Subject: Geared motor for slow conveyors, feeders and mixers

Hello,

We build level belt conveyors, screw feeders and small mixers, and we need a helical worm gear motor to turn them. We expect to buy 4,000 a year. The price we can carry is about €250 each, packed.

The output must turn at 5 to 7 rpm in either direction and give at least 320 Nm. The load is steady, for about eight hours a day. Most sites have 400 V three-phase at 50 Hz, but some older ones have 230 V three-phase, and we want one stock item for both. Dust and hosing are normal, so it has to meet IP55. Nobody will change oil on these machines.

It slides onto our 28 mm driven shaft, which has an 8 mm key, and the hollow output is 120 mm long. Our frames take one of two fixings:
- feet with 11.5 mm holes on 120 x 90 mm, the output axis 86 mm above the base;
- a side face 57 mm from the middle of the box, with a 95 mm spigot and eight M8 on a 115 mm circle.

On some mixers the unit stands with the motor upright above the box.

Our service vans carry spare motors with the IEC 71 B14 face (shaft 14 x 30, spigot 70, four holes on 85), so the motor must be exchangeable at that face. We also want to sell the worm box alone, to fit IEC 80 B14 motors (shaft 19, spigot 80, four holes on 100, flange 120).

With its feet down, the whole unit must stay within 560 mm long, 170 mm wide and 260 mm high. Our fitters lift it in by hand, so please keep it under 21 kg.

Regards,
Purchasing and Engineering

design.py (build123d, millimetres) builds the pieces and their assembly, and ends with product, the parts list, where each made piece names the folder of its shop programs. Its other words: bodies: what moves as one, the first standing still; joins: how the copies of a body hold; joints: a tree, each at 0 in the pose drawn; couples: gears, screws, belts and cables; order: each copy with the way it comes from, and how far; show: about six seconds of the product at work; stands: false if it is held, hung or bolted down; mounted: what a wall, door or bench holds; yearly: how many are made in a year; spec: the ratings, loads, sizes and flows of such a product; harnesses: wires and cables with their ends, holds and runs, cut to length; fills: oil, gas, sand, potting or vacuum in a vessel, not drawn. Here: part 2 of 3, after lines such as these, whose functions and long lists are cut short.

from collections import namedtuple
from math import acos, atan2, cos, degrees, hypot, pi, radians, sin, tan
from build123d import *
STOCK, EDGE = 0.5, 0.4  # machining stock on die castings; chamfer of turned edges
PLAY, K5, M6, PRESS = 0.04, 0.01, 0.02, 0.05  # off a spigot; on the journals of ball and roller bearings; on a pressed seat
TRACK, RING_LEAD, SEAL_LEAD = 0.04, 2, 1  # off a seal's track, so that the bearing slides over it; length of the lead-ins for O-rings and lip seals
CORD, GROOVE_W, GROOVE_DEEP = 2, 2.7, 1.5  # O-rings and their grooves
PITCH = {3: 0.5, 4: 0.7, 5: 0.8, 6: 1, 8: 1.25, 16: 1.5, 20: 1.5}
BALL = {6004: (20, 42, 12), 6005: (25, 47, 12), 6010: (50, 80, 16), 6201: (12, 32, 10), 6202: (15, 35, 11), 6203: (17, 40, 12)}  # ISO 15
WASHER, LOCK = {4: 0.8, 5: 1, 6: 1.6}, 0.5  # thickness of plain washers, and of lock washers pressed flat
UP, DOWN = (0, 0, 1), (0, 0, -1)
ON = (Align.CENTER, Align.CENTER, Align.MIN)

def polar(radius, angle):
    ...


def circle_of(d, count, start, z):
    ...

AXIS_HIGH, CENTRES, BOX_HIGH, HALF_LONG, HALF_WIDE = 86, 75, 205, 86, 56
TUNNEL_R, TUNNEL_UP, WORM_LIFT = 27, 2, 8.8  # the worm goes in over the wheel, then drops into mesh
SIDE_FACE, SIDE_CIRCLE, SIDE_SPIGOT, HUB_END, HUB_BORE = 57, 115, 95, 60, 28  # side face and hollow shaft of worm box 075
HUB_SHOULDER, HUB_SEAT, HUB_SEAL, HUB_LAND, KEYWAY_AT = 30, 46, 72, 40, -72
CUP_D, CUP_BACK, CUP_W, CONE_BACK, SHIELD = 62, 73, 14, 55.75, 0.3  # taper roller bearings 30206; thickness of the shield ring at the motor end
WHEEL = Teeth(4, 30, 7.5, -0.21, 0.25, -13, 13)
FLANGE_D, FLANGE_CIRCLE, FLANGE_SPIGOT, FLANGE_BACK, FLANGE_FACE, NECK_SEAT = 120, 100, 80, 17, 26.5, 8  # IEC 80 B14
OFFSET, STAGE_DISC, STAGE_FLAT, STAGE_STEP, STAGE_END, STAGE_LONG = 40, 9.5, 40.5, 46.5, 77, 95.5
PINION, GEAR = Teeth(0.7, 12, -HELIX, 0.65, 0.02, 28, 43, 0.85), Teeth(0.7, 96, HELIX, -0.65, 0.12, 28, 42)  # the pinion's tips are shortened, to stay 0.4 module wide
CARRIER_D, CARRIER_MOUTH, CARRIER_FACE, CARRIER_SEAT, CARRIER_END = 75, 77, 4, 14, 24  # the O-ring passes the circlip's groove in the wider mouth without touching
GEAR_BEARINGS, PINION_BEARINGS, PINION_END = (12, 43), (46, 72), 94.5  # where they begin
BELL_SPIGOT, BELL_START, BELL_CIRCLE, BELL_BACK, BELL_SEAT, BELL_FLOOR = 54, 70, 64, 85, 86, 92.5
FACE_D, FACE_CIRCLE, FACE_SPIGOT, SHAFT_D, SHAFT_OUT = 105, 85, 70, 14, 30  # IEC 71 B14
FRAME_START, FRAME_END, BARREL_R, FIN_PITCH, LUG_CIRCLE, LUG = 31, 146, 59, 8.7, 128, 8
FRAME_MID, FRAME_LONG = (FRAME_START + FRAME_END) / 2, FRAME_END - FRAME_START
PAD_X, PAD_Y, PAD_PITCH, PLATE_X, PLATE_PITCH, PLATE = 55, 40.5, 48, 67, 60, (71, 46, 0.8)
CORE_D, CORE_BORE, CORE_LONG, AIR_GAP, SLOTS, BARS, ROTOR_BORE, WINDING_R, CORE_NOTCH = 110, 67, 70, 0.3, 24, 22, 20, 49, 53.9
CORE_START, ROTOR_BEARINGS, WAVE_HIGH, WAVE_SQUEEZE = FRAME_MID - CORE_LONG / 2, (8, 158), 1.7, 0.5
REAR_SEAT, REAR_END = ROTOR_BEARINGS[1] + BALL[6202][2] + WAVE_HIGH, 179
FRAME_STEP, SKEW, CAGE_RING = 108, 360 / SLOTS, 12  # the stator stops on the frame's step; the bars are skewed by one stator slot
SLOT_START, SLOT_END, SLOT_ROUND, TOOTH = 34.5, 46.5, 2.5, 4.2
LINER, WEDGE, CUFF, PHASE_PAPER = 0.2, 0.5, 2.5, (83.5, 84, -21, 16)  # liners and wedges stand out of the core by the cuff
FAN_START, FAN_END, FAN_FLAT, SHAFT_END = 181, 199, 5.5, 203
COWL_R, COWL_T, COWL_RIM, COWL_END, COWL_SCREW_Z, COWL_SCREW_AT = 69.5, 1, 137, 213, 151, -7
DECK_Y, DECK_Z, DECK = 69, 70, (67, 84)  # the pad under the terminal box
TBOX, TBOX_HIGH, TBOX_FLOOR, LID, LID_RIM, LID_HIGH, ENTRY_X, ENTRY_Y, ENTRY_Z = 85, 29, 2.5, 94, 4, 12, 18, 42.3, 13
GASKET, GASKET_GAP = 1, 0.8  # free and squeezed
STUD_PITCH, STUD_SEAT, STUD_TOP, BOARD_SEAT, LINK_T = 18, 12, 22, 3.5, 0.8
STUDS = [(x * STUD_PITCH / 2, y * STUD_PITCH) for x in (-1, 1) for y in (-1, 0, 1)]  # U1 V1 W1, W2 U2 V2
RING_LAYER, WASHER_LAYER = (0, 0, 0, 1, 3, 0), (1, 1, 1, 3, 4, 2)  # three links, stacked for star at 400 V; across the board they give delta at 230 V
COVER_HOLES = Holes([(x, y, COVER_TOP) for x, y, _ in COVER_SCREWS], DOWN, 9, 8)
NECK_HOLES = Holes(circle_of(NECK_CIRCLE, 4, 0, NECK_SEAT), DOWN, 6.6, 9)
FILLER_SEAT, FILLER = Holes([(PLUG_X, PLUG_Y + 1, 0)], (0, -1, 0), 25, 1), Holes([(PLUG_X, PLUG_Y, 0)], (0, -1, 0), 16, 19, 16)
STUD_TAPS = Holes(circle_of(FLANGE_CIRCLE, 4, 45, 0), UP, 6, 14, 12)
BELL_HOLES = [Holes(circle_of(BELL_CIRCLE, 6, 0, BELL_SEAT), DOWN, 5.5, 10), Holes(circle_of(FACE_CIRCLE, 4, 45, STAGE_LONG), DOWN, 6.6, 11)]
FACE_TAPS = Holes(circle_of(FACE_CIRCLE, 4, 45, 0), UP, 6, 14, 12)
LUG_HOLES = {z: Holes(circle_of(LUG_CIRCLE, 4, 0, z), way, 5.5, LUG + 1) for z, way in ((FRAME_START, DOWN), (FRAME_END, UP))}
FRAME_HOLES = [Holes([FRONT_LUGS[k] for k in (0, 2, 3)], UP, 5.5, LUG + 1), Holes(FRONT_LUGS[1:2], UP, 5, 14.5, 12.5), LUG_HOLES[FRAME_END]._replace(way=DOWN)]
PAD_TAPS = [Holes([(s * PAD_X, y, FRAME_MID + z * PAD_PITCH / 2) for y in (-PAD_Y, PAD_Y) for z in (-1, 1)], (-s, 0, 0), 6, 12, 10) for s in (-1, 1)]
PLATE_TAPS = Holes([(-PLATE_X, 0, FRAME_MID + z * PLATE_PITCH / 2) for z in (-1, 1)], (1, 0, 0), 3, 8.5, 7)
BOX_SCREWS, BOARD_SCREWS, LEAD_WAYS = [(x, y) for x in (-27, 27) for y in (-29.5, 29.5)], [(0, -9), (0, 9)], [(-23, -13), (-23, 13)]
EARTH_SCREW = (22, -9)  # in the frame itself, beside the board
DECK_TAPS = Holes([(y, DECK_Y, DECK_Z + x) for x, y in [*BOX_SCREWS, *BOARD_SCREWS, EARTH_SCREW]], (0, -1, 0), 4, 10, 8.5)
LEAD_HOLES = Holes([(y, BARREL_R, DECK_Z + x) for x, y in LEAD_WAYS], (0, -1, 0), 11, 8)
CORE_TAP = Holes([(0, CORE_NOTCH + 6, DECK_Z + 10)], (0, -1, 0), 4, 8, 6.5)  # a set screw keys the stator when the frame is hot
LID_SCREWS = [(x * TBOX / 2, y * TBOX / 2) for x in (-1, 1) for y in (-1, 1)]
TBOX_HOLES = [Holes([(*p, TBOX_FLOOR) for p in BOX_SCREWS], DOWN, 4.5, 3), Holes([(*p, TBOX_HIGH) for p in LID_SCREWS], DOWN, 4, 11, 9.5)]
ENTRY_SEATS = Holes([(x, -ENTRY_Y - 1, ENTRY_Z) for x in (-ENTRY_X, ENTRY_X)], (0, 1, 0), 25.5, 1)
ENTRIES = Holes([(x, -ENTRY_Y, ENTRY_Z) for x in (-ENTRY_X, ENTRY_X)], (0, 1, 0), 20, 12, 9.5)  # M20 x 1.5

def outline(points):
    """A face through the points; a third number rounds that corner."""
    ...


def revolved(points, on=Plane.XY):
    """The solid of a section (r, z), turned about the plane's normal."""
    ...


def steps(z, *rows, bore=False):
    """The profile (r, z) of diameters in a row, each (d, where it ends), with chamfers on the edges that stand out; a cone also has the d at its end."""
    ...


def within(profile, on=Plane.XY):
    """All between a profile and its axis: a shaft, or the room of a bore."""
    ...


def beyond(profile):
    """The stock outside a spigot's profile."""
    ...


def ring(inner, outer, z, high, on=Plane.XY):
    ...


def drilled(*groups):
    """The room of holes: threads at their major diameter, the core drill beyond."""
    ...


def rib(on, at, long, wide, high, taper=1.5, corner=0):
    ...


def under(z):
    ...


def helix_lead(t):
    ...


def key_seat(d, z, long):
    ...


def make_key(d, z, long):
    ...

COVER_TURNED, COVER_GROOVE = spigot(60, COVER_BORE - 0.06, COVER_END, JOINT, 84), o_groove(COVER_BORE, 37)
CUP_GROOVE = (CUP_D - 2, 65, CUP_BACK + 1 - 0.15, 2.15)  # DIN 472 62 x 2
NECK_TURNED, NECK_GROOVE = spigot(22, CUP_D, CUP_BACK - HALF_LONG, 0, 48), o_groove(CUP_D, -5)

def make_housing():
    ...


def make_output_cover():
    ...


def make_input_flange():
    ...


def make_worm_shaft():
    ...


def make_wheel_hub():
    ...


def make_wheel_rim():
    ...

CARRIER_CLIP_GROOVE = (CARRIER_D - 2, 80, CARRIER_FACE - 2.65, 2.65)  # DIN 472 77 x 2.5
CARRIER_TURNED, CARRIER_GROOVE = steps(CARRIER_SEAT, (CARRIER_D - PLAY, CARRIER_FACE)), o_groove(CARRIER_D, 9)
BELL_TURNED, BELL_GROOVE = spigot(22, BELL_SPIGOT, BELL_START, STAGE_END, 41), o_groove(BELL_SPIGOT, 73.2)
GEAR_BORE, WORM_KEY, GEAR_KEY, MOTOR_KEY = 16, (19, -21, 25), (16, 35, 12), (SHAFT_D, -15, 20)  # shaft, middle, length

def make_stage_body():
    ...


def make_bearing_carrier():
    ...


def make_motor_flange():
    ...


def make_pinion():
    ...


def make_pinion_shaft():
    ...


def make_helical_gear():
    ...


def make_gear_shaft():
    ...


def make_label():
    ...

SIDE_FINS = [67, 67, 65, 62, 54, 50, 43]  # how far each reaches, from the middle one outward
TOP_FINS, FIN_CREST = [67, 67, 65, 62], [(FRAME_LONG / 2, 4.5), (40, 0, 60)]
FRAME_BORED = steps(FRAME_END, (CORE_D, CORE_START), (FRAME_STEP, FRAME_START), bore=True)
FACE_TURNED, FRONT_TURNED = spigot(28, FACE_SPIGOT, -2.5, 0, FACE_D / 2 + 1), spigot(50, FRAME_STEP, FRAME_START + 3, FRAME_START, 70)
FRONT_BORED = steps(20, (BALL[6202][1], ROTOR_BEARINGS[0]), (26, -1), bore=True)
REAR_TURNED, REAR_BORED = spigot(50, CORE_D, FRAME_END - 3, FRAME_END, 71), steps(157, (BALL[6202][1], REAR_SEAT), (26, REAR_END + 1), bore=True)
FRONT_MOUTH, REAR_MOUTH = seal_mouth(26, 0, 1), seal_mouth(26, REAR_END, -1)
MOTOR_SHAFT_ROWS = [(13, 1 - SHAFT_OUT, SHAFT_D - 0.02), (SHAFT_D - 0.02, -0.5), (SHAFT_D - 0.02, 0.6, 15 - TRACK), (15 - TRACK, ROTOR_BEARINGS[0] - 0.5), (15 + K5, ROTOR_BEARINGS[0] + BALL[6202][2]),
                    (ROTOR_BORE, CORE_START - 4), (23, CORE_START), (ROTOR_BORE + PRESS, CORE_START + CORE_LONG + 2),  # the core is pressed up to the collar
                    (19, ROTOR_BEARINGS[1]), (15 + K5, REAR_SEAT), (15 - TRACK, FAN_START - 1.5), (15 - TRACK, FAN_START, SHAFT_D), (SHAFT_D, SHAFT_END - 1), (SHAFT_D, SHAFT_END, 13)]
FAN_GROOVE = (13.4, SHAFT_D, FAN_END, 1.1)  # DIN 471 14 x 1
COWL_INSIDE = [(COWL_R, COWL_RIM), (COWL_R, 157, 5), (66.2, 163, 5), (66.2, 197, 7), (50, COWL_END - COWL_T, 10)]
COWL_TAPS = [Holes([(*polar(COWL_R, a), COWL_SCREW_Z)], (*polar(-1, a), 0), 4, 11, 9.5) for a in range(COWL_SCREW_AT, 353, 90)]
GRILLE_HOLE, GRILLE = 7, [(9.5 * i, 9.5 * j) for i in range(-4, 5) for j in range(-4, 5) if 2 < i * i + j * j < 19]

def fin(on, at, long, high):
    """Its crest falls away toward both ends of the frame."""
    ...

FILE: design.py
def motor_frame_casting():
    start, end = FRAME_START - STOCK, FRAME_END + STOCK
    deck = Plane((0, DECK_Y + 2, DECK_Z), UP, (0, -1, 0))
    sides = [Plane((0, 0, FRAME_MID), UP, (s, 0, 0)) for s in (-1, 1)]
    below, above = (Plane((0, 47 * s, FRAME_MID), UP, (0, s, 0)) for s in (-1, 1))
    with BuildPart() as frame:
        add(rib(above, (DECK_Z - FRAME_MID, 0), DECK[0] + 1.2, DECK[0], DECK_Y + STOCK - 47, 1))
        for side in sides:
            add(rib(side.offset(30), (DECK_Z - FRAME_MID, side.y_dir.Y * (DECK_Y - 4.1)), DECK[0] + 0.2, 9, DECK[1] / 2 - 30, 1))
        with BuildSketch(deck):
            add(deck_opening())
        extrude(amount=22, taper=1.5, mode=Mode.SUBTRACT)
        add(ring(2, 2 * BARREL_R, start, end - start))
        for side in sides:
            for k in range(-6, 7):
                root = (54 ** 2 - (k * FIN_PITCH) ** 2) ** 0.5
                add(fin(side.offset(root), (0, k * FIN_PITCH), FRAME_LONG - (10 if k else 44), SIDE_FINS[abs(k)] - root))
            add([rib(side.offset(26), (z * PAD_PITCH / 2, y), 20, 15, PAD_X - 26, 1.5, 2) for y in (-PAD_Y, PAD_Y) for z in (-1, 1)])  # pads for feet
        add([within([(4, -11), (3.5, 0)], Plane(p, z_dir=(-1, 0, 0))) for p in PLATE_TAPS.places])
        for k in range(-3, 4):
            add(fin(below, (0, k * FIN_PITCH), FRAME_LONG - (10 if k else 44), TOP_FINS[abs(k)] - 47))
            add(fin(above, (33 if k else 24.5, k * FIN_PITCH), 39 if k else 22, TOP_FINS[abs(k)] - 47))
        for a in range(0, 360, 90):  # a flat and two cheeks keep each nut from turning
            seat = Plane((*polar(56, a), FRAME_MID), UP, polar(1, a))
            add(rib(seat, (0, 0), FRAME_LONG - 10, 8, 3.9, 5))
            for x in (FRAME_LONG / 2 - LUG - 4, LUG + 4 - FRAME_LONG / 2)[:1 if a == 90 else 2]:
                add([rib(seat, (x, 0), 9.5, 14, 3.9), *(rib(seat, (x, y), 10, 3.4, 10, 2) for y in (-6.7, 6.7))])
        for z in (start, end - LUG - STOCK):
            with BuildSketch(Plane.XY.offset(z)):
                add(lugs())
            extrude(amount=LUG + STOCK)
        add(rib(above, (FRAME_START + 11 - FRAME_MID, 0), 14, 9.5, DECK_Y - 47.3, 2, 2))  # blind boss for the top bolt
        add([within([(4.5, STOCK), (5.2, -14)], Plane(p, z_dir=(0, 1, 0))) for p in DECK_TAPS.places[4:]])
        add(within([(53.7, start), (53.3, CORE_START + STOCK), (53.9, CORE_START + STOCK), (54.75, end)]), mode=Mode.SUBTRACT)
    return frame.part


def deck_opening():
    with BuildSketch() as flat:
        Rectangle(59, 58)
        with Locations(BOX_SCREWS):
            Circle(4.4, mode=Mode.SUBTRACT)
        fillet(flat.vertices(), 1.5)
    return flat.sketch


def lugs():
    with BuildSketch() as flat:
        with PolarLocations(0, 4):
            add(outline([(55, -6), (68.8, -5, 3.5), (68.8, 5, 3.5), (55, 6)]))
    return flat.sketch


def make_motor_frame():
    with BuildPart() as frame:
        add(motor_frame_casting())
        with Locations((0, 0, FRAME_MID)):
            Box(3 * DECK_Y, 2 * DECK_Y, FRAME_LONG, mode=Mode.INTERSECT)  # both ends and the deck are faced
        add([within(FRAME_BORED), *drilled(*FRAME_HOLES, *PAD_TAPS, PLATE_TAPS, DECK_TAPS, CORE_TAP, LEAD_HOLES)], mode=Mode.SUBTRACT)
    return frame.part


def flange_shield_casting():
    joint = FRAME_START + STOCK
    with BuildPart() as shield:
        add(revolved([(12.4, 0), (29.5, 0), (30, -3), (35.4, -3), (35.6, -STOCK), (FACE_D / 2, -STOCK), (53, 6), (57.5, 21), (58.7, 22), (BARREL_R, joint), (54.6, joint), (54.4, joint + 3),
                      (52, joint + 3), (51.6, 20), (48.5, 5, 2), (22.5, 5, 2), (22, 20), (17.2, 20), (16.9, ROTOR_BEARINGS[0] + STOCK), (12.7, ROTOR_BEARINGS[0] + STOCK)]))
        with BuildSketch(under(joint)):
            add(lugs())
        extrude(amount=LUG + STOCK, taper=1.5)
        for k in range(4):  # bosses and ribs behind the flange's holes
            floor = Plane((0, 0, 4), polar(1, 45 + 90 * k), UP)
            add([rib(floor, (44.5, 0), 15, 12, 13.5, 2, 5), rib(floor, (30, 0), 20, 3.5, 9, 3)])
    return shield.part


def make_flange_shield():
    with BuildPart() as shield:
        add(flange_shield_casting())
        add([beyond(FACE_TURNED), beyond(FRONT_TURNED), within(FRONT_BORED), within(FRONT_MOUTH), *drilled(FACE_TAPS, LUG_HOLES[FRAME_START])], mode=Mode.SUBTRACT)
    return shield.part


def rear_shield_casting():
    joint = FRAME_END - STOCK
    with BuildPart() as shield:
        add(revolved([(12.4, REAR_END), (21.5, REAR_END, 1), (22.5, 166, 2), (52, 163, 4), (58.6, 155), (BARREL_R, joint), (55.6, joint), (55.4, joint - 3), (52.5, joint - 3),
                      (52, 155, 3), (48, 160, 3), (22.3, 162.5, 1.5), (22, 157), (17.2, 157), (16.9, REAR_SEAT - STOCK), (12.7, REAR_SEAT - STOCK)]))
        with BuildSketch(Plane.XY.offset(joint)):
            add(lugs())
        extrude(amount=LUG + STOCK, taper=1.5)
        with BuildSketch(Plane.XY.offset(joint)):  # bosses for the cowl's screws
            with PolarLocations(LUG_CIRCLE / 2, 4, COWL_SCREW_AT):
                Rectangle(18, 8.4)
            Circle(COWL_R, mode=Mode.INTERSECT)
        extrude(amount=LUG + STOCK, taper=0.6)
    return shield.part


def make_rear_shield():
    with BuildPart() as shield:
        add(rear_shield_casting())
        add([beyond(REAR_TURNED), within(REAR_BORED), within(REAR_MOUTH), *drilled(LUG_HOLES[FRAME_END], *COWL_TAPS)], mode=Mode.SUBTRACT)
    return shield.part


def slot_section(start=SLOT_START, inset=0):
    """A slot between parallel teeth"""
    end, corner = SLOT_END - inset, SLOT_ROUND - inset
    near, far = (x * tan(pi / SLOTS) - (TOOTH / 2 + inset) / cos(pi / SLOTS) for x in (start, end))
    return outline([(start, -near), (end, -far, corner), (end, far, corner), (start, near)])


def make_stator_core():
    with BuildPart() as core:
        with BuildSketch():
            Circle((CORE_D + 2 * PRESS) / 2)
            Circle(CORE_BORE / 2, mode=Mode.SUBTRACT)
            add(PolarLocations(0, SLOTS) * slot_section(), mode=Mode.SUBTRACT)
            with PolarLocations(CORE_BORE / 2, SLOTS):
                Rectangle(4, 2.2, mode=Mode.SUBTRACT)
            with Locations((0, CORE_NOTCH + 2)):
                Rectangle(6, 4, mode=Mode.SUBTRACT)
        extrude(amount=CORE_LONG)
    return core.part


def make_slot_liner():
    with BuildPart() as liner:
        with BuildSketch(Plane.XY.offset(-CUFF)):
            add(slot_section())
            add(slot_section(SLOT_START - 1, LINER), mode=Mode.SUBTRACT)
        extrude(amount=CORE_LONG + 2 * CUFF)
    return liner.part


def make_slot_wedge():
    with BuildPart() as wedge:
        Box(CORE_LONG + 2 * CUFF, 4.4, WEDGE, align=ON)
    return wedge.part


def make_phase_paper():
    """Between the two tiers of an end winding, where the phases cross"""
    return ring(*PHASE_PAPER)


def make_winding():
    with BuildPart() as winding:  # three phases, four poles
        with BuildSketch(Plane.XY.offset(-4)):
            add(PolarLocations(0, SLOTS) * slot_section(SLOT_START + WEDGE, LINER))
        extrude(amount=CORE_LONG / 2 + 4)
        add(revolved([(35.2, -3), (WINDING_R, -3), (WINDING_R, -20, 6), (35.2, -20, 6)]))
        add(make_phase_paper(), mode=Mode.SUBTRACT)
        mirror(about=Plane.XY.offset(CORE_LONG / 2))
    return winding.part


def rotor_bars():
    bar = Solid.extrude_linear_with_rotation(outline([(21, -1), (32.3, -2.5, 2), (32.3, 2.5, 2), (21, 1)]).face(), (0, 0, 0), (0, 0, CORE_LONG), SKEW)
    return [Rot(0, 0, 360 * k / BARS) * bar for k in range(BARS)]


def make_rotor_core():
    with BuildPart() as core:
        with BuildSketch():
            Circle(CORE_BORE / 2 - AIR_GAP)
            Circle(ROTOR_BORE / 2, mode=Mode.SUBTRACT)
        extrude(amount=CORE_LONG)
        add(rotor_bars(), mode=Mode.SUBTRACT)
    return core.part


def make_rotor_cage():
    with BuildPart() as cage:  # the foundry pours no pure aluminium: A356 (40% IACS) with heavier rings gives 18 ohm hot and 6% slip
        add(rotor_bars())
        add([revolved([(17, z), (32.6, z), (32, z + s * CAGE_RING, 1.5), (17.6, z + s * CAGE_RING, 1.5)]) for z, s in ((0, -1), (CORE_LONG, 1))])
    return cage.part


def make_motor_shaft():
    with BuildPart() as shaft:
        add(within(steps(-SHAFT_OUT, *MOTOR_SHAFT_ROWS)))
        add([key_seat(*MOTOR_KEY) * make_key(*MOTOR_KEY), ring(*FAN_GROOVE)], mode=Mode.SUBTRACT)
        with Locations((FAN_FLAT + 2, 0, FAN_START)):
            Box(4, SHAFT_D, SHAFT_END - FAN_START, align=ON, mode=Mode.SUBTRACT)
    return shaft.part


def make_fan():
    high = FAN_END - FAN_START - 0.1
    with BuildPart() as blade:  # straight, to blow either way round
        add(rib(Plane.XY.offset(1), (31.5, 0), 47, 2, 23, 0.8))
        with BuildSketch(Plane.XZ):
            add(outline([(7, 0), (60, 0), (60, 9), (46, 23), (20, 23), (7, high - 3)]))
        extrude(amount=2, both=True, mode=Mode.INTERSECT)
    with BuildPart() as fan:
        add(within([(56, 0), (55.9, 2.2), (10, 2.2), (9.6, high)]))
        with PolarLocations(0, 7):
            add(blade.part)
        with BuildSketch():
            Circle(SHAFT_D / 2)
            with Locations((FAN_FLAT + 2, 0)):
                Rectangle(4, SHAFT_D, mode=Mode.SUBTRACT)
        extrude(amount=high, taper=-0.5, mode=Mode.SUBTRACT)
    return fan.part


def cowl_form(grow=0):
    """The room inside the cowl, run on past its rim; grown by the sheet's thickness, its outside."""
    with BuildPart() as form:
        with BuildSketch(Plane.XZ):
            side = [(COWL_R, COWL_RIM - 10), *COWL_INSIDE[1:]]
            add(outline(side + [(-p[0], *p[1:]) for p in side[::-1]]))
            if grow:
                offset(amount=grow)
            split(bisect_by=Plane.YZ)
        revolve(axis=Axis.Z)
    return form.part


def make_cowl():
    with BuildPart() as cowl:
        add(cowl_form(COWL_T))
        add(cowl_form(), mode=Mode.SUBTRACT)
        split(bisect_by=Plane.XY.offset(COWL_RIM))
        with BuildSketch(Plane.XY.offset(COWL_END)):
            with Locations(GRILLE):
                RectangleRounded(GRILLE_HOLE, GRILLE_HOLE, 1)
        extrude(amount=-2, mode=Mode.SUBTRACT)
        add([Solid.make_cylinder(2.25, 4, Plane(h.places[0], z_dir=h.way).offset(-2)) for h in COWL_TAPS], mode=Mode.SUBTRACT)
    return cowl.part


def lid_outline():
    with BuildSketch() as flat:
        RectangleRounded(LID, LID, 4.5)
    return flat.sketch


def box_room():
    return outline([(-40, -37, 6), (40, -37, 6), (40, 40, 8), (-40, 40, 8)])


def terminal_box_casting():
    rim = under(TBOX_HIGH)
    with BuildPart() as box:
        add([rib(rim, (0, 0), TBOX + 1, TBOX + 1, TBOX_HIGH, 1, 9), rib(rim, (0, 0), LID, LID, 2, 2, 4.5)])
        add([rib(rim, (0.96 * x, 0.96 * y), 12, 12, 8, 2, 4.4) for x, y in LID_SCREWS])
        with BuildSketch(rim):
            add(box_room(), rotation=180)
        extrude(amount=TBOX_HIGH - TBOX_FLOOR, taper=1.5, mode=Mode.SUBTRACT)
        with BuildSketch():
            add(deck_opening())
        extrude(amount=TBOX_FLOOR, taper=3, mode=Mode.SUBTRACT)
    return box.part


def make_terminal_box():
    with BuildPart() as box:
        add(terminal_box_casting())
        add(drilled(*TBOX_HOLES, ENTRY_SEATS, ENTRIES), mode=Mode.SUBTRACT)
    return box.part


def lid_hollow():
    with BuildPart() as hollow:
        with BuildSketch() as flat:
            Rectangle(80, 80)
            chamfer(flat.vertices(), 11)
            fillet(flat.vertices(), 4)
        extrude(amount=LID_HIGH - 2.5, taper=6)
        fillet(hollow.edges().group_by(Axis.Z)[-1], 1.5)
    return hollow.part


def make_lid():
    with BuildPart() as lid:
        with BuildSketch():
            add(lid_outline())
        extrude(amount=LID_RIM, taper=2)
        with BuildSketch(Plane.XY.offset(LID_RIM)) as crown:
            Rectangle(LID - 3, LID - 3)
            chamfer(crown.vertices(), 12.5)
            fillet(crown.vertices(), 6)
        extrude(amount=LID_HIGH - LID_RIM, taper=25)
        fillet(lid.edges().group_by(Axis.Z)[-1], 2)
        add(lid_hollow(), mode=Mode.SUBTRACT)
        with BuildSketch():
            with Locations(LID_SCREWS):
                Circle(2.4)
        extrude(amount=LID_RIM, taper=2, mode=Mode.SUBTRACT)
    return lid.part


def make_lid_gasket():
    with BuildPart() as gasket:
        with BuildSketch():
            add(lid_outline())
            RectangleRounded(80, 80, 10, mode=Mode.SUBTRACT)
            with Locations(LID_SCREWS):
                Circle(2.1, mode=Mode.SUBTRACT)
        extrude(amount=GASKET)
    return gasket.part


def make_box_gasket():
    with BuildPart() as gasket:
        with BuildSketch():
            RectangleRounded(*DECK, 1)
            add(deck_opening(), mode=Mode.SUBTRACT)
            with Locations(BOX_SCREWS):
                Circle(2.1, mode=Mode.SUBTRACT)
        extrude(amount=GASKET)
    return gasket.part


def make_rating_plate():
    with BuildPart() as plate:
        with BuildSketch():
            RectangleRounded(*PLATE[:2], 2.5)
            with GridLocations(PLATE_PITCH, 0, 2, 1):
                Circle(1.7, mode=Mode.SUBTRACT)
        extrude(amount=PLATE[2])
    return plate.part


# ---- Bought parts ----
def hexagon(flats, z, high):
    with BuildPart() as prism:
        with BuildSketch(Plane.XY.offset(z)):
            RegularPolygon(flats / 2, 6, major_radius=False)
        extrude(amount=high)
    return prism.part


def make_socket_screw(d, long):
    head, key = {5: (8.5, 4), 6: (10, 5), 8: (13, 6)}[d]
    return within(steps(-long, (d, 0), (head, d))) - hexagon(key, 0.45 * d, d)


def make_bolt(d, long):
    return within(steps(-long, (d, 1))) + hexagon(2 * d - 2, 0, d / 2 + 1)


def make_nut(d):
    flats, high = {4: (7, 3.2), 5: (8, 4.7), 6: (10, 5.2)}[d]
    return hexagon(flats, 0, high) - Solid.make_cylinder(d / 2, high)


def make_pan_screw(d, long):
    head, high = {3: (5.6, 2.4), 4: (8, 3.1)}[d]
    with BuildPart() as screw:
        add(within([(d / 2, -long), (d / 2, 0), (head / 2, 0), (head / 2, high, high - 1)]))
        with PolarLocations(0, 2, 0, 180), Locations((0, 0, high)):
            Box(d + 0.4, d / 4, high, mode=Mode.SUBTRACT)
    return screw.part


def make_bearing_ring(number, inner):
    """Balls, cage and the motor bearings' shields are left out"""
    bore, outside, wide = BALL[number]
    land = bore + 0.32 * (outside - bore)
    return ring(bore, land, 0, wide) if inner else ring(land + 0.1, outside, 0, wide)


def make_cup():
    return revolved([(24.74, 0), (CUP_D / 2, 0, 1), (CUP_D / 2, CUP_W), (28.19, CUP_W)])


def make_cone():
    back = CUP_BACK - CONE_BACK
    with BuildPart() as cone:
        add(revolved([(15, 1.25), (19.2, 1.25), (19.2, 3.3), (18.3, 3.3), (20.2, 14.2), (22.8, 14.2), (22.8, back), (15, back, 1)]))
        with PolarLocations(23, 16), Locations(Location((0, 0, 8.77), (0, 11.93, 0))):
            Cone(3.56, 3.93, 10.9)
        add(revolved([(22.2, 2.2), (23.1, 2.2), (25.9, 15.3), (25, 15.3)]))  # cage
    return cone.part


def make_lip_seal(d, outside, wide):
    """DIN 3760, air side on z = 0."""
    r, rim = (d - TRACK) / 2, outside / 2
    return revolved([(rim, 0, 0.5), (rim, wide), (rim - 1.5, wide), (rim - 1.8, 2.3), (r + 2.6, 2.3), (r + 2.6, wide - 0.5), (r + 1.4, wide - 0.5), (r, wide - 2),
                     (r + 1.2, 2.3), (r, 1.2), (r, 0.7), (r + 2.2, 0.7), (r + 2.6, 0)])


def make_output_seal():
    with BuildPart() as seal:
        add(make_lip_seal(50, HUB_SEAL, 8))
        with PolarLocations(31.5, 10, 15):
            Cylinder(0.8, 0.4, align=ON, mode=Mode.SUBTRACT)  # dimples of the pins that held its steel case
    return seal.part


def make_circlip(groove, thick, wide, lug, hole):
    """DIN 471; with width and lugs negative, DIN 472."""
    seat, free = Circle(groove / 2), Pos(0, 0.2 * wide) * Circle(groove / 2 + 0.8 * wide)
    eye = (groove + lug) / 2
    apart = degrees(2 * hole / eye)
    with BuildPart() as clip:
        with BuildSketch():
            add(free - seat if wide > 0 else seat - free)
            with PolarLocations(eye, 2, -90 - apart, 4 * apart):
                RectangleRounded(abs(lug), 2 * hole, 0.7 * hole)
                Circle(hole / 2, mode=Mode.SUBTRACT)
        extrude(amount=thick)
    return clip.part


def make_o_ring(groove):
    return Torus((groove[0] + CORD) / 2, CORD / 2)


def make_wave_washer():
    wave = (WAVE_HIGH + WAVE_SQUEEZE - 0.4) / 2
    rims = [Edge.make_spline([(*polar(r, a), wave + wave * cos(radians(3 * a))) for a in range(0, 360, 10)], periodic=True) for r in (14.5, 17.3)]
    return Solid.extrude(Face.make_surface_from_curves(*rims), (0, 0, 0.4))


def make_filler_plug():
    return within(steps(-12, (16, 0), (21, 3))) - hexagon(8, -4.5, 8)


def make_gland():
    """The slim kind with a round flange, which turns under the box's rim; body, seals and dome nut as one"""
    with BuildPart() as gland:
        add([hexagon(22, 2, 4), hexagon(22, 9, 11)])
        add(within([(10, -8), (10, 0), (12.5, 0), (12.5, 2), (10, 2), (10, 9), (10.9, 9), (10.9, 27, 3.5)]))
        add(within([(6, -8), (6, 25), (7.2, 25), (7.2, 27)]), mode=Mode.SUBTRACT)
    return gland.part


def make_blanking_plug():
    """With its sealing ring as one"""
    return within([(10, -8), (10, 0), (12.5, 0), (12.5, 5, 1.2)]) - Pos(0, 0, 5) * Box(14, 2.2, 5)


def make_terminal_board():
    """With its six studs and their lower nuts; wells keep the earthed screw heads away from the links"""
    with BuildPart() as board:
        add(rib(Plane.XY, (0, 0), 32, 50, STUD_SEAT - 3, 1, 3))
        add([Pos(*p) * s for p in STUDS for s in (hexagon(7, STUD_SEAT - 3, 3), Solid.make_cylinder(2, STUD_TOP))])
        add([Pos(*p) * within([(2.2, 0), (2.2, BOARD_SEAT), (4.2, BOARD_SEAT), (4.2, STUD_SEAT)]) for p in BOARD_SCREWS], mode=Mode.SUBTRACT)
    return board.part


def make_link():
    with BuildPart() as link:
        with BuildSketch():
            SlotCenterToCenter(STUD_PITCH, 8.5)
            with GridLocations(STUD_PITCH, 0, 2, 1):
                Circle(2.25, mode=Mode.SUBTRACT)
        extrude(amount=LINK_T)
    return link.part


# ---- Assembly ----
def along_x(x, z):
    return Plane((x, 0, z), (0, 1, 0), (1, 0, 0)).location


def mouths(holes, lift=0):
    """The places of the screws in these holes."""
    return [Plane(p, z_dir=-Vector(holes.way)).offset(lift).location for p in holes.places]


def in_groove(groove):
    return Pos(0, 0, groove[2] + GROOVE_W / 2)


def at(z, flipped=False):
    return Pos(0, 0, z) * Rot(180 * flipped, 0, 0)


def on_lugs(z, flipped, angles=(0, 90, 180, 270)):
    return [MOTOR * Rot(0, 0, a - 90) * Pos(0, LUG_CIRCLE / 2) * at(z, flipped) for a in angles]


WORM_Z, STAGE_X = AXIS_HIGH + CENTRES, HALF_LONG + FLANGE_FACE
MOTOR_Z, MOTOR_X = WORM_Z - OFFSET, STAGE_X + STAGE_LONG
BOX = Plane((0, 0, AXIS_HIGH), (1, 0, 0), (0, -1, 0)).location
WORM, NECK, STAGE, BELL, MOTOR = along_x(0, WORM_Z), along_x(HALF_LONG, WORM_Z), along_x(STAGE_X, WORM_Z), along_x(STAGE_X, MOTOR_Z), along_x(MOTOR_X, MOTOR_Z)
HUB, KEY_UP, MESH = BOX * Rot(0, 0, KEYWAY_AT), Rot(0, 0, 90), Rot(0, 0, 180 / PINION.count)
BOARD = Pos(MOTOR_X + DECK_Z, 0, MOTOR_Z + DECK_Y)
TERMINALS = BOARD * at(GASKET_GAP)

if __name__ == "__main__":
    outer, inner = ({n: make_bearing_ring(n, side) for n in BALL} for side in (False, True))
    m5, m5_nut, m4 = make_bolt(5, 25), make_nut(5), make_pan_screw(4, 10)
    m5_washer, m4_washer, m4_lock = ring(5.3, 10, 0, WASHER[5]), ring(4.3, 9, 0, WASHER[4]), ring(4.3, 9, 0, LOCK)
    liner, wedge = make_slot_liner(), make_slot_wedge()
    lug_seats = on_lugs(FRAME_START - LUG, True, (90, 0, 180, 270)) + on_lugs(FRAME_END + LUG, False)
    stud_seats = [BOARD * Pos(*p, STUD_SEAT + k * LINK_T) for p, k in zip(STUDS, WASHER_LAYER)]
    cup, cone, hub_seal, motor_seal = make_cup(), make_cone(), make_output_seal(), make_lip_seal(15, 26, 7)
    assembly = Compound(children=[
        BOX * make_housing(),  # Housing-1
        BOX * make_output_cover(),  # Output cover-1
        BOX * in_groove(COVER_GROOVE) * make_o_ring(COVER_GROOVE),  # Cover O-ring-1
        *[BOX * p * make_socket_screw(8, 16) for p in mouths(COVER_HOLES)],  # Cover screw
        HUB * make_wheel_hub(),  # Wheel hub-1
        HUB * make_wheel_rim(),  # Worm wheel-1
        *[BOX * at(z) * outer[6010] for z in (-HUB_SEAT, HUB_SHOULDER)],  # Hub bearing outer
        *[BOX * at(z) * inner[6010] for z in (-HUB_SEAT, HUB_SHOULDER)],  # Hub bearing inner
        *[BOX * at(s * (HUB_END - SEAL_LEAD), s > 0) * hub_seal for s in (-1, 1)],  # Output seal
        WORM * KEY_UP * make_worm_shaft(),  # Worm shaft-1
        *[WORM * at(s * CUP_BACK, s > 0) * cup for s in (-1, 1)],  # Worm bearing outer
        *[WORM * at(s * CUP_BACK, s > 0) * cone for s in (-1, 1)],  # Worm bearing inner
        WORM * at(CONE_BACK - SHIELD) * revolved([(15.05, 0), (27, 0), (29.25, 3.45), (28.9, 3.45), (26.75, SHIELD), (15.05, SHIELD)]),  # Worm shield-1
        WORM * at(-CUP_BACK - 1) * ring(50, CUP_D - 0.2, 0, 1),  # Worm shim-1
        WORM * at(-CUP_BACK - 3) * make_circlip(CUP_GROOVE[1], 2, -5.5, -7.3, 2.5),  # Worm circlip-1
        WORM * at(0.5 - HALF_LONG) * revolved([(0, 0), (CUP_D / 2, 0, 0.5), (CUP_D / 2, 7), (29, 7), (29, 2), (0, 2)]),  # Sealing cap-1
        BOX * mouths(FILLER)[0] * ring(16.7, 24, 0, 1.5),  # Plug seal-1
        BOX * mouths(FILLER, 1.5)[0] * make_filler_plug(),  # Filler plug-1
        NECK * make_input_flange(),  # Input flange-1
        NECK * in_groove(NECK_GROOVE) * make_o_ring(NECK_GROOVE),  # Input O-ring-1
        NECK * at(3, True) * make_lip_seal(30, 47, 7),  # Worm seal-1
        *[NECK * p * make_socket_screw(6, 20) for p in mouths(NECK_HOLES)],  # Input screw
        STAGE * make_stage_body(),  # Stage body-1
        STAGE * Plane((*polar(STAGE_FLAT + 0.02, 135), 27), UP, (-1, 1, 0)).location * make_label(),  # Label-1
        *[STAGE * p * within(steps(-30, (6, 0))) for p in mouths(STUD_TAPS, 19.5)],  # Stud
        *[STAGE * p * ring(6.4, 12, 0, WASHER[6]) for p in mouths(STUD_TAPS, FLANGE_FACE - FLANGE_BACK)],  # Stud washer
        *[STAGE * p * make_nut(6) for p in mouths(STUD_TAPS, FLANGE_FACE - FLANGE_BACK + WASHER[6])],  # Stud nut
        STAGE * make_bearing_carrier(),  # Bearing carrier-1
        STAGE * in_groove(CARRIER_GROOVE) * make_o_ring(CARRIER_GROOVE),  # Carrier O-ring-1
        STAGE * at(CARRIER_FACE - 2.5) * make_circlip(CARRIER_CLIP_GROOVE[1], 2.5, -6.6, -7.8, 3),  # Carrier circlip-1
        STAGE * at(CARRIER_FACE) * make_lip_seal(20, 35, 7),  # Gear shaft seal-1
        STAGE * KEY_UP * make_gear_shaft(),  # Gear shaft-1
        STAGE * KEY_UP * make_helical_gear(),  # Helical gear-1
        STAGE * KEY_UP * key_seat(*GEAR_KEY) * make_key(*GEAR_KEY),  # Gear key-1
        STAGE * KEY_UP * key_seat(*WORM_KEY) * make_key(*WORM_KEY),  # Worm key-1
        STAGE * at(GEAR.z1) * ring(12.1, 18, 0, 1),  # Gear spacer-1
        STAGE * at(GEAR_BEARINGS[0]) * outer[6004],  # Carrier bearing outer-1
        STAGE * at(GEAR_BEARINGS[0]) * inner[6004],  # Carrier bearing inner-1
        STAGE * at(GEAR_BEARINGS[1]) * outer[6201],  # Gear bearing outer-1
        STAGE * at(GEAR_BEARINGS[1]) * inner[6201],  # Gear bearing inner-1
        BELL * MESH * make_pinion_shaft(),  # Pinion shaft-1
        BELL * MESH * Rot(0, 0, 180 * (PINION.z1 - GEAR.z1) / helix_lead(PINION)) * make_pinion(),  # Pinion-1
        BELL * at(PINION_BEARINGS[0]) * outer[6203],  # Pinion bearing outer-1
        BELL * at(PINION_BEARINGS[0]) * inner[6203],  # Pinion bearing inner-1
        BELL * at(PINION_BEARINGS[1]) * outer[6005],  # Flange bearing outer-1
        BELL * at(PINION_BEARINGS[1]) * inner[6005],  # Flange bearing inner-1
        BELL * make_motor_flange(),  # Motor flange-1
        BELL * in_groove(BELL_GROOVE) * make_o_ring(BELL_GROOVE),  # Flange O-ring-1
        BELL * at(BELL_FLOOR, True) * make_lip_seal(25, 40, 7),  # Pinion seal-1
        *[BELL * p * make_socket_screw(5, 20) for p in mouths(BELL_HOLES[0])],  # Flange screw
        *[BELL * Pos(*p) * at(0, True) * make_bolt(6, 20) for p in circle_of(FACE_CIRCLE, 4, 45, BELL_BACK)],  # Motor bolt
        MOTOR * make_motor_frame(),  # Motor frame-1
        MOTOR * make_flange_shield(),  # Flange shield-1
        MOTOR * make_rear_shield(),  # Rear shield-1
        *[p * m5_washer for p in lug_seats],  # Shield washer
        *[p * at(WASHER[5]) * m5 for p in lug_seats[1:]],  # Shield bolt
        *[p * m5_nut for p in on_lugs(FRAME_START + LUG, False, (0, 180, 270)) + on_lugs(FRAME_END - LUG, True)],  # Shield nut
        lug_seats[0] * at(WASHER[5]) * make_bolt(5, 20),  # Top bolt-1
        MOTOR * at(CORE_START) * make_stator_core(),  # Stator core-1
        MOTOR * mouths(CORE_TAP)[0] * (within(steps(-6, (4, 0))) - hexagon(2, -2.5, 3)),  # Stator screw-1
        *[MOTOR * at(CORE_START) * p * liner for p in PolarLocations(0, SLOTS)],  # Slot liner
        MOTOR * at(CORE_START) * make_winding(),  # Winding-1
        *[MOTOR * at(FRAME_MID) * p * Rot(0, 90, 0) * wedge for p in PolarLocations(SLOT_START, SLOTS)],  # Slot wedge
        *[MOTOR * p * make_phase_paper() for p in (at(CORE_START), at(CORE_START + CORE_LONG, True))],  # Phase paper
        MOTOR * at(CORE_START) * make_rotor_core(),  # Rotor core-1
        MOTOR * at(CORE_START) * make_rotor_cage(),  # Rotor cage-1
        MOTOR * MESH * make_motor_shaft(),  # Motor shaft-1
        MOTOR * MESH * key_seat(*MOTOR_KEY) * make_key(*MOTOR_KEY),  # Motor key-1
        *[MOTOR * at(z) * outer[6202] for z in ROTOR_BEARINGS],  # Motor bearing outer
        *[MOTOR * at(z) * inner[6202] for z in ROTOR_BEARINGS],  # Motor bearing inner
        *[MOTOR * p * motor_seal for p in (at(0), at(REAR_END, True))],  # Motor seal
        MOTOR * at(REAR_SEAT - WAVE_HIGH - WAVE_SQUEEZE / 2) * make_wave_washer(),  # Wave washer-1
        MOTOR * MESH * at(FAN_START) * make_fan(),  # Fan-1
        MOTOR * MESH * at(FAN_END) * Rot(0, 0, -90) * make_circlip(FAN_GROOVE[0], 1, 2.1, 3.5, 1.7),  # Fan circlip-1
        MOTOR * make_cowl(),  # Cowl-1
        *[MOTOR * mouths(h, COWL_T)[0] * m4_washer for h in COWL_TAPS],  # Cowl washer
        *[MOTOR * mouths(h, COWL_T + WASHER[4])[0] * m4 for h in COWL_TAPS],  # Cowl screw
        MOTOR * Plane((-PLATE_X, 0, FRAME_MID), UP, (-1, 0, 0)).location * make_rating_plate(),  # Rating plate-1
        *[MOTOR * p * make_pan_screw(3, 6) for p in mouths(PLATE_TAPS, PLATE[2])],  # Plate screw
        BOARD * at((GASKET_GAP - GASKET) / 2) * make_box_gasket(),  # Box gasket-1
        TERMINALS * make_terminal_box(),  # Terminal box-1
        *[TERMINALS * p * ring(4.3, 8, 0, LOCK) for p in mouths(TBOX_HOLES[0])],  # Box washer
        *[TERMINALS * p * m4 for p in mouths(TBOX_HOLES[0], LOCK)],  # Box screw
        BOARD * Pos(EARTH_SCREW) * m4_washer,  # Earth washer-1
        BOARD * Pos(*EARTH_SCREW, WASHER[4]) * m4_lock,  # Earth lock washer-1
        BOARD * Pos(*EARTH_SCREW, WASHER[4] + LOCK) * make_pan_screw(4, 8),  # Earth screw-1
        BOARD * make_terminal_board(),  # Terminal board-1
        *[BOARD * Pos(*p, BOARD_SEAT) * m4 for p in BOARD_SCREWS],  # Board screw
        *[BOARD * Pos(STUD_PITCH / 2, y * STUD_PITCH / 2, STUD_SEAT + k * LINK_T) * Rot(0, 0, 90) * make_link() for k, y in enumerate((-1, 1, -1))],  # Star link
        *[p * m4_washer for p in stud_seats],  # Terminal washer
        *[p * at(WASHER[4]) * m4_lock for p in stud_seats],  # Terminal lock washer
        *[p * at(WASHER[4] + LOCK) * make_nut(4) for p in stud_seats],  # Terminal nut
        TERMINALS * mouths(ENTRIES)[0] * Rot(0, 0, 30) * make_gland(),  # Cable gland-1
        TERMINALS * mouths(ENTRIES)[1] * Rot(0, 0, -28) * make_blanking_plug(),  # Blanking plug-1
        TERMINALS * at(TBOX_HIGH + (GASKET_GAP - GASKET) / 2) * make_lid_gasket(),  # Lid gasket-1
        TERMINALS * at(TBOX_HIGH + GASKET_GAP) * make_lid(),  # Lid-1
        *[TERMINALS * p * make_pan_screw(4, 12) for p in mouths(TBOX_HOLES[1], GASKET_GAP + LID_RIM)],  # Lid screw
    ])

BLUE, SILVER = "#0b4aa8 paint", "aluminium"
LEFT, RIGHT, FRONT, BACK = (-1, 0, 0), (1, 0, 0), (0, -1, 0), (0, 1, 0)
MADE = [("aluminium A380", BLUE, ["Housing", "Output cover", "Input flange", "Motor frame", "Flange shield", "Rear shield", "Terminal box", "Lid"]),
        ("aluminium A380", SILVER, ["Stage body", "Bearing carrier", "Motor flange"]), ("aluminium A356", SILVER, ["Rotor cage"]),
        ("case-hardening steel 20MnCr5", "ground steel", ["Worm shaft", "Pinion shaft", "Pinion", "Helical gear"]), ("steel C45", "steel", ["Gear shaft", "Motor shaft"]),
        ("ductile iron", "steel", ["Wheel hub"]), ("bronze CuSn12", "bronze", ["Worm wheel"]), ("electrical steel M400-50A", "steel", ["Stator core", "Rotor core"]),
        ("copper winding", "copper", ["Winding"]), ("PP", "black plastic", ["Fan"]), ("steel DC01", BLUE, ["Cowl"]), ("brass C260", "brass", ["Star link"]),
        ("rubber NBR", "black rubber", ["Box gasket", "Lid gasket"]), ("aluminium 5052-H32", SILVER, ["Rating plate"]), ("PET", "white plastic", ["Label"]),
        ("polyester film", "white plastic", ["Slot liner"]), ("aramid paper", "ivory plastic", ["Slot wedge"]), ("insulation winding", "ivory plastic", ["Phase paper"])]
BEARINGS = {"Hub": 6010, "Gear": 6201, "Pinion": 6203, "Motor": 6202}
GREASED = {"Carrier": ("6004-2Z, 20 x 42 x 12", 46, 23), "Flange": ("6005-2Z, 25 x 47 x 12", 53, 27)}  # size, grams of each ring; one of them stands above the oil when the motor is upright

STANDARD = {"Input screw": "ISO4762 M6x20", "Flange screw": "ISO4762 M5x20", "Stud": "ROD M6x30",
            "Stud washer": "ISO7089 M6", "Stud nut": "ISO4032 M6", "Motor bolt": "ISO4017 M6x20", "Shield bolt": "ISO4017 M5x25", "Top bolt": "ISO4017 M5x20",
            "Shield nut": "ISO4032 M5", "Cowl screw": "ISO7045 M4x10", "Plate screw": "ISO7045 M3x6", "Box screw": "ISO7045 M4x10", "Earth screw": "ISO7045 M4x8",
            "Earth washer": "ISO7089 M4", "Earth lock washer": "DIN137 M4", "Stator screw": "ISO4026 M4x6", "Board screw": "ISO7045 M4x10", "Terminal nut": "ISO4032 M4", "Lid screw": "ISO7045 M4x12",
            "Shield washer": "ISO7089 M5", "Cowl washer": "ISO7089 M4", "Terminal washer": "ISO7089 M4", "Terminal lock washer": "DIN137 M4",
            "Cover O-ring": "ORING 131x2", "Input O-ring": "ORING 59x2", "Carrier O-ring": "ORING 72x2", "Flange O-ring": "ORING 51x2",
            **{f"{name} bearing {side}": f"BEARING {number}" for name, number in BEARINGS.items() for side in ("outer", "inner")}}


def bought(name, material, finish, grams, **more):
    return {"bought": name, "material": material, "finish": finish, "grams": grams, **more}


def thread(d, z0, z1, place=(0, 0)):
    return {"male": True, "d": d, "pitch": PITCH[d], "from": [*place, z0], "to": [*place, z1]}


def copies(name, last, first=1):
    return [f"{name}-{k}" for k in range(first, last + 1)]


def rings(name, k=1):
    return [f"{name} bearing {side}-{k}" for side in ("outer", "inner")]


def put(names, way=None, travel=0, **more):
    return {"put": [names] if isinstance(names, str) else names, **({"from": way, "travel": travel} if way else {}), **more}


def from_the_side(name, travel):
    """Four fasteners behind a flange: brought in square to the axis, then along it."""
    return [put(f"{name}-{k + 1}", path=[(-travel, 0, 0), (0, *polar(40, 45 + 90 * k))]) for k in range(4)]


def group(name, *order):
    return {"group": name, "steps": order}


def winding_lead(net, layer, x, y, x0, y0, length):
    """From the end winding up through the frame to a ring on its stud; those of the far row pass under the board"""
    def place(*point):
        return [round(v, 1) for v in (BOARD * Pos(*point)).position]

    under_board = [place(-12, 1.1 * y, -5), place(12, 1.1 * y, -5)] * (x > 0)
    return {"name": f"Lead {net}", "after": f"Star link-{max(layer, 1)}",
            "ends": {"coil": {"on": "Winding-1", "by": "lead", "at": place(x0, y0, (WINDING_R ** 2 - y0 ** 2) ** 0.5 - DECK_Y), "out": UP},
                     "stud": {"on": "Terminal board-1", "by": "ring M4", "at": place(x, y, STUD_SEAT + layer * LINK_T), "out": RIGHT if x > 0 else LEFT, "row": UP}},
            "runs": [{"via": ["coil", length, *under_board, "stud"], "cover": "sleeve"}],
            "wires": [[net, "coil.1", "stud.1", f"0.5 mm2 silicone 600 V {dict(U='brown', V='black', W='grey')[net[0]]}", 1.1]]}


LEADS = {"U1": (-25.5, -15.5, 45), "V1": (-25.5, -10.5, 45), "W1": (-25.5, 15, 45), "W2": (-21, -15, 80), "U2": (-21.5, 10, 80), "V2": (-21, 15, 80)}  # start, length

product = {
    "name": "Helical worm gear motor",
    "yearly": 4000,
    "pieces": {
        **{name: {"folder": name.lower().replace(" ", "_"), "material": material, "finish": finish} for material, finish, names in MADE for name in names},
        **{name: {"bought": size} for name, size in STANDARD.items()},
        **{f"{name} bearing {side}": bought(f"deep groove ball bearing {size}, shielded, greased for life", "bearing steel 100Cr6", "steel", g)
           for name, (size, *grams) in GREASED.items() for side, g in zip(("outer", "inner"), grams)},
        "Cover screw": {"bought": "ISO4762 M8x16", "finish": "zinc steel"},
        **{f"Worm bearing {side}": bought("taper roller bearing 30206, 30 x 62 x 17.25", "bearing steel 100Cr6", "ground steel", g) for side, g in (("outer", 85), ("inner", 145))},
        "Output seal": bought("rotary shaft seal 50 x 72 x 8, type AS, fkm", "rubber FKM", "#5e2a26 rubber", 37),
        **{name: bought(f"rotary shaft seal {size} x 7, type AS, nbr", "rubber NBR", "black rubber", g)
           for name, size, g in (("Worm seal", "30 x 47", 16), ("Gear shaft seal", "20 x 35", 10), ("Pinion seal", "25 x 40", 12), ("Motor seal", "15 x 26", 5))},
        "Sealing cap": bought("end cap seal 62 x 7, steel cored, nbr", "rubber NBR", "black rubber", 25),
        "Worm shim": bought("shim ring 50 x 62 x 1, steel, DIN 988", "steel", "steel", 8),  # picked in steps of 0.1 to set the worm's end play; one thickness is listed
        "Worm shield": bought("shield ring for taper roller bearing 30206, sheet 0.3, clamped at the inner ring", "spring steel", "steel", 5),  # holds the grease in the bearing that is uppermost with the motor upright
        "Gear spacer": bought("shim ring 12 x 18 x 1, steel, DIN 988", "steel", "steel", 1),
        "Worm circlip": bought("bore circlip DIN 472 62 x 2, groove 65 x 2.15", "spring steel", "blackened steel", 12),
        "Carrier circlip": bought("bore circlip DIN 472 77 x 2.5, groove 80 x 2.65", "spring steel", "blackened steel", 19),
        "Fan circlip": bought("shaft circlip DIN 471 14 x 1, groove 13.4 x 1.1", "spring steel", "blackened steel", 0.65),
        **{name: bought(f"parallel key DIN6885 A {size}, steel C45", "steel C45", "steel", g)
           for name, size, g in (("Worm key", "6 x 6 x 25", 7), ("Gear key", "5 x 5 x 12", 2), ("Motor key", "5 x 5 x 20", 4))},
        "Filler plug": bought("screw plug DIN908 M16x1.5, steel, hexagon socket 8", "mild steel S235", "zinc steel", 23, threads=[thread(16, -1, -12)]),
        "Plug seal": bought("bonded seal M16, 16.7 x 24 x 1.5, nitrile", "steel", "black rubber", 2),
        "Wave washer": bought("wave spring washer for bearing 6202, 34.6 x 29 x 0.4, 3 high, 60 N at 1.7", "spring steel", "steel", 1, flexible=True),
        "Box washer": bought("serrated lock washer DIN 6798 A 4.3", "spring steel", "zinc steel", 0.15),  # bites through the paint and earths the box
        "Cable gland": bought("flanged nylon gland M20 x 1.5 for a tapped entry, cable 6 to 12 mm, IP68", "PA6", "black plastic", 12, threads=[thread(20, 0, -8)]),
        "Blanking plug": bought("blanking plug M20 x 1.5, nylon, IP68", "PA6", "black plastic", 4, threads=[thread(20, 0, -8)]),
        "Terminal board": bought("motor terminal board 50 x 32, six brass studs M4, 500 V", "bakelite", "ivory plastic", 40, threads=[thread(4, STUD_SEAT, STUD_TOP, p) for p in STUDS]),
    },
    "bodies": {  # shafts that a sliding key couples count as one body
        "case": ["Housing-1"],
        "rotor": ["Motor shaft-1", "Rotor core-1", "Rotor cage-1", "Motor key-1", "Fan-1", "Fan circlip-1", *copies("Motor bearing inner", 2),
                  "Pinion shaft-1", "Pinion-1", "Pinion bearing inner-1", "Flange bearing inner-1"],
        "worm": ["Worm shaft-1", "Worm shield-1", *copies("Worm bearing inner", 2), "Gear shaft-1", "Helical gear-1", "Gear key-1", "Worm key-1", "Gear spacer-1", "Carrier bearing inner-1", "Gear bearing inner-1"],
        "wheel": ["Wheel hub-1", "Worm wheel-1", *copies("Hub bearing inner", 2)],
    },
    "joins": [
        *[[copy, seat, "press"] for seat, pressed in {  # the motor frame is shrunk on hot; seals are drawn without their oversize
            "Housing-1": ["Hub bearing outer-1", "Output seal-1", "Sealing cap-1"], "Output cover-1": ["Hub bearing outer-2", "Output seal-2"], "Input flange-1": ["Worm seal-1"],
            "Wheel hub-1": copies("Hub bearing inner", 2), "Worm shaft-1": copies("Worm bearing inner", 2),
            "Gear shaft-1": ["Helical gear-1", "Carrier bearing inner-1", "Gear bearing inner-1"],
            "Pinion shaft-1": ["Pinion-1", "Pinion bearing inner-1", "Flange bearing inner-1"], "Bearing carrier-1": ["Gear shaft seal-1"], "Motor flange-1": ["Pinion seal-1"],
            "Motor shaft-1": ["Rotor core-1", *copies("Motor bearing inner", 2)], "Motor frame-1": ["Stator core-1"],
            "Flange shield-1": ["Motor seal-1"], "Rear shield-1": ["Motor seal-2"]}.items() for copy in pressed],
        ["Worm circlip-1", "Housing-1", "snap"], ["Carrier circlip-1", "Stage body-1", "snap"], ["Fan circlip-1", "Motor shaft-1", "snap"],  # sprung in with pliers
        ["Worm wheel-1", "Wheel hub-1", "overmould"], ["Rotor cage-1", "Rotor core-1", "overmould"], ["Label-1", "Stage body-1", "glue"],
        *[[copy, seat, "glue"] for seat, soaked in {
            "Stator core-1": copies("Slot liner", SLOTS), "Winding-1": copies("Slot liner", SLOTS) + copies("Slot wedge", SLOTS) + copies("Phase paper", 2)}.items() for copy in soaked],
        *[[screw, seat, "glue"] for seat, locked in {
            "Housing-1": copies("Input screw", 4), "Motor frame-1": ["Stator screw-1"], "Flange shield-1": copies("Motor bolt", 4),
            "Stage body-1": copies("Stud", 4) + copies("Flange screw", 6)}.items() for screw in locked],
    ],
    "joints": [{"name": "motor", "type": "hinge", "on": "case", "moves": "rotor", "at": [MOTOR_X, 0, MOTOR_Z], "axis": RIGHT},
               {"name": "worm", "type": "hinge", "on": "case", "moves": "worm", "at": [0, 0, WORM_Z], "axis": RIGHT},
               {"name": "output", "type": "hinge", "on": "case", "moves": "wheel", "at": [0, 0, AXIS_HIGH], "axis": FRONT}],
    "couples": [{"follows": "worm", "drive": "motor", "ratio": -PINION.count / GEAR.count, "between": ["Helical gear-1", "Pinion-1"]},
                {"follows": "output", "drive": "worm", "ratio": 1 / WHEEL.count, "between": ["Worm wheel-1", "Worm shaft-1"]}],
    "order": [
        put("Housing-1"),
        group("wheel", put("Wheel hub-1"), put("Worm wheel-1", FRONT, 80),  # the rim is cast round the hub, not slid on
              put(rings("Hub"), BACK, 35)),
        put("@wheel", FRONT, 125),
        group("cover", put("Output cover-1"), put(rings("Hub", 2), BACK, 25), put("Cover O-ring-1", BACK, 15)),
        put("@cover", FRONT, 35),  # a sleeve presses on the inner ring through the empty seal bore; the hub's far end stands on the anvil
        put(copies("Cover screw", 8), FRONT, 35), put("Output seal-1", BACK, 15), put("Output seal-2", FRONT, 15),
        put("Worm shaft-1", path=[(0, 0, WORM_LIFT), (165, 0, 0)]), put("Worm shield-1", RIGHT, 60), put(rings("Worm", 2), RIGHT, 60), put(rings("Worm"), LEFT, 40),
        group("input flange", put("Input flange-1"), put("Input O-ring-1", LEFT, 15), put("Worm seal-1", LEFT, 20)),
        put("@input flange", RIGHT, 40), put(copies("Input screw", 4), RIGHT, 45), put("Worm shim-1", LEFT, 20), put("Worm circlip-1", LEFT, 20), put("Sealing cap-1", LEFT, 15),
        put("Plug seal-1", UP, 15), put("Filler plug-1", UP, 25),  # the oil goes in before the plug, and the pre-stage's before its motor flange
        group("pre-stage", put("Stage body-1"),
              group("gear shaft", put("Gear shaft-1"), put("Gear key-1", UP, 15), put("Helical gear-1", RIGHT, 30), put("Gear spacer-1", RIGHT, 15),
                    put(rings("Gear"), RIGHT, 15), put(rings("Carrier"), LEFT, 70)),
              put("@gear shaft", LEFT, 60),
              group("carrier", put("Bearing carrier-1"), put("Carrier O-ring-1", LEFT, 10), put("Gear shaft seal-1", LEFT, 10)),
              put("@carrier", LEFT, 70), put("Carrier circlip-1", LEFT, 50), put("Worm key-1", UP, 10),
              group("pinion", put("Pinion shaft-1"), put("Pinion-1", LEFT, 25), put(rings("Pinion"), LEFT, 40), put(rings("Flange"), RIGHT, 25)),
              put("@pinion", RIGHT, 55, lead=helix_lead(PINION), at=[0, 0, MOTOR_Z]),
              group("motor flange", put("Motor flange-1"), put("Flange O-ring-1", LEFT, 10), put("Pinion seal-1", RIGHT, 15)),
              put("@motor flange", RIGHT, 30), put(copies("Flange screw", 6), RIGHT, 35), put(copies("Stud", 4), LEFT, 20), put("Label-1", (0, -1, 1), 10)),
        put("@pre-stage", RIGHT, 50), *from_the_side("Stud washer", 10.5), *from_the_side("Stud nut", 9),
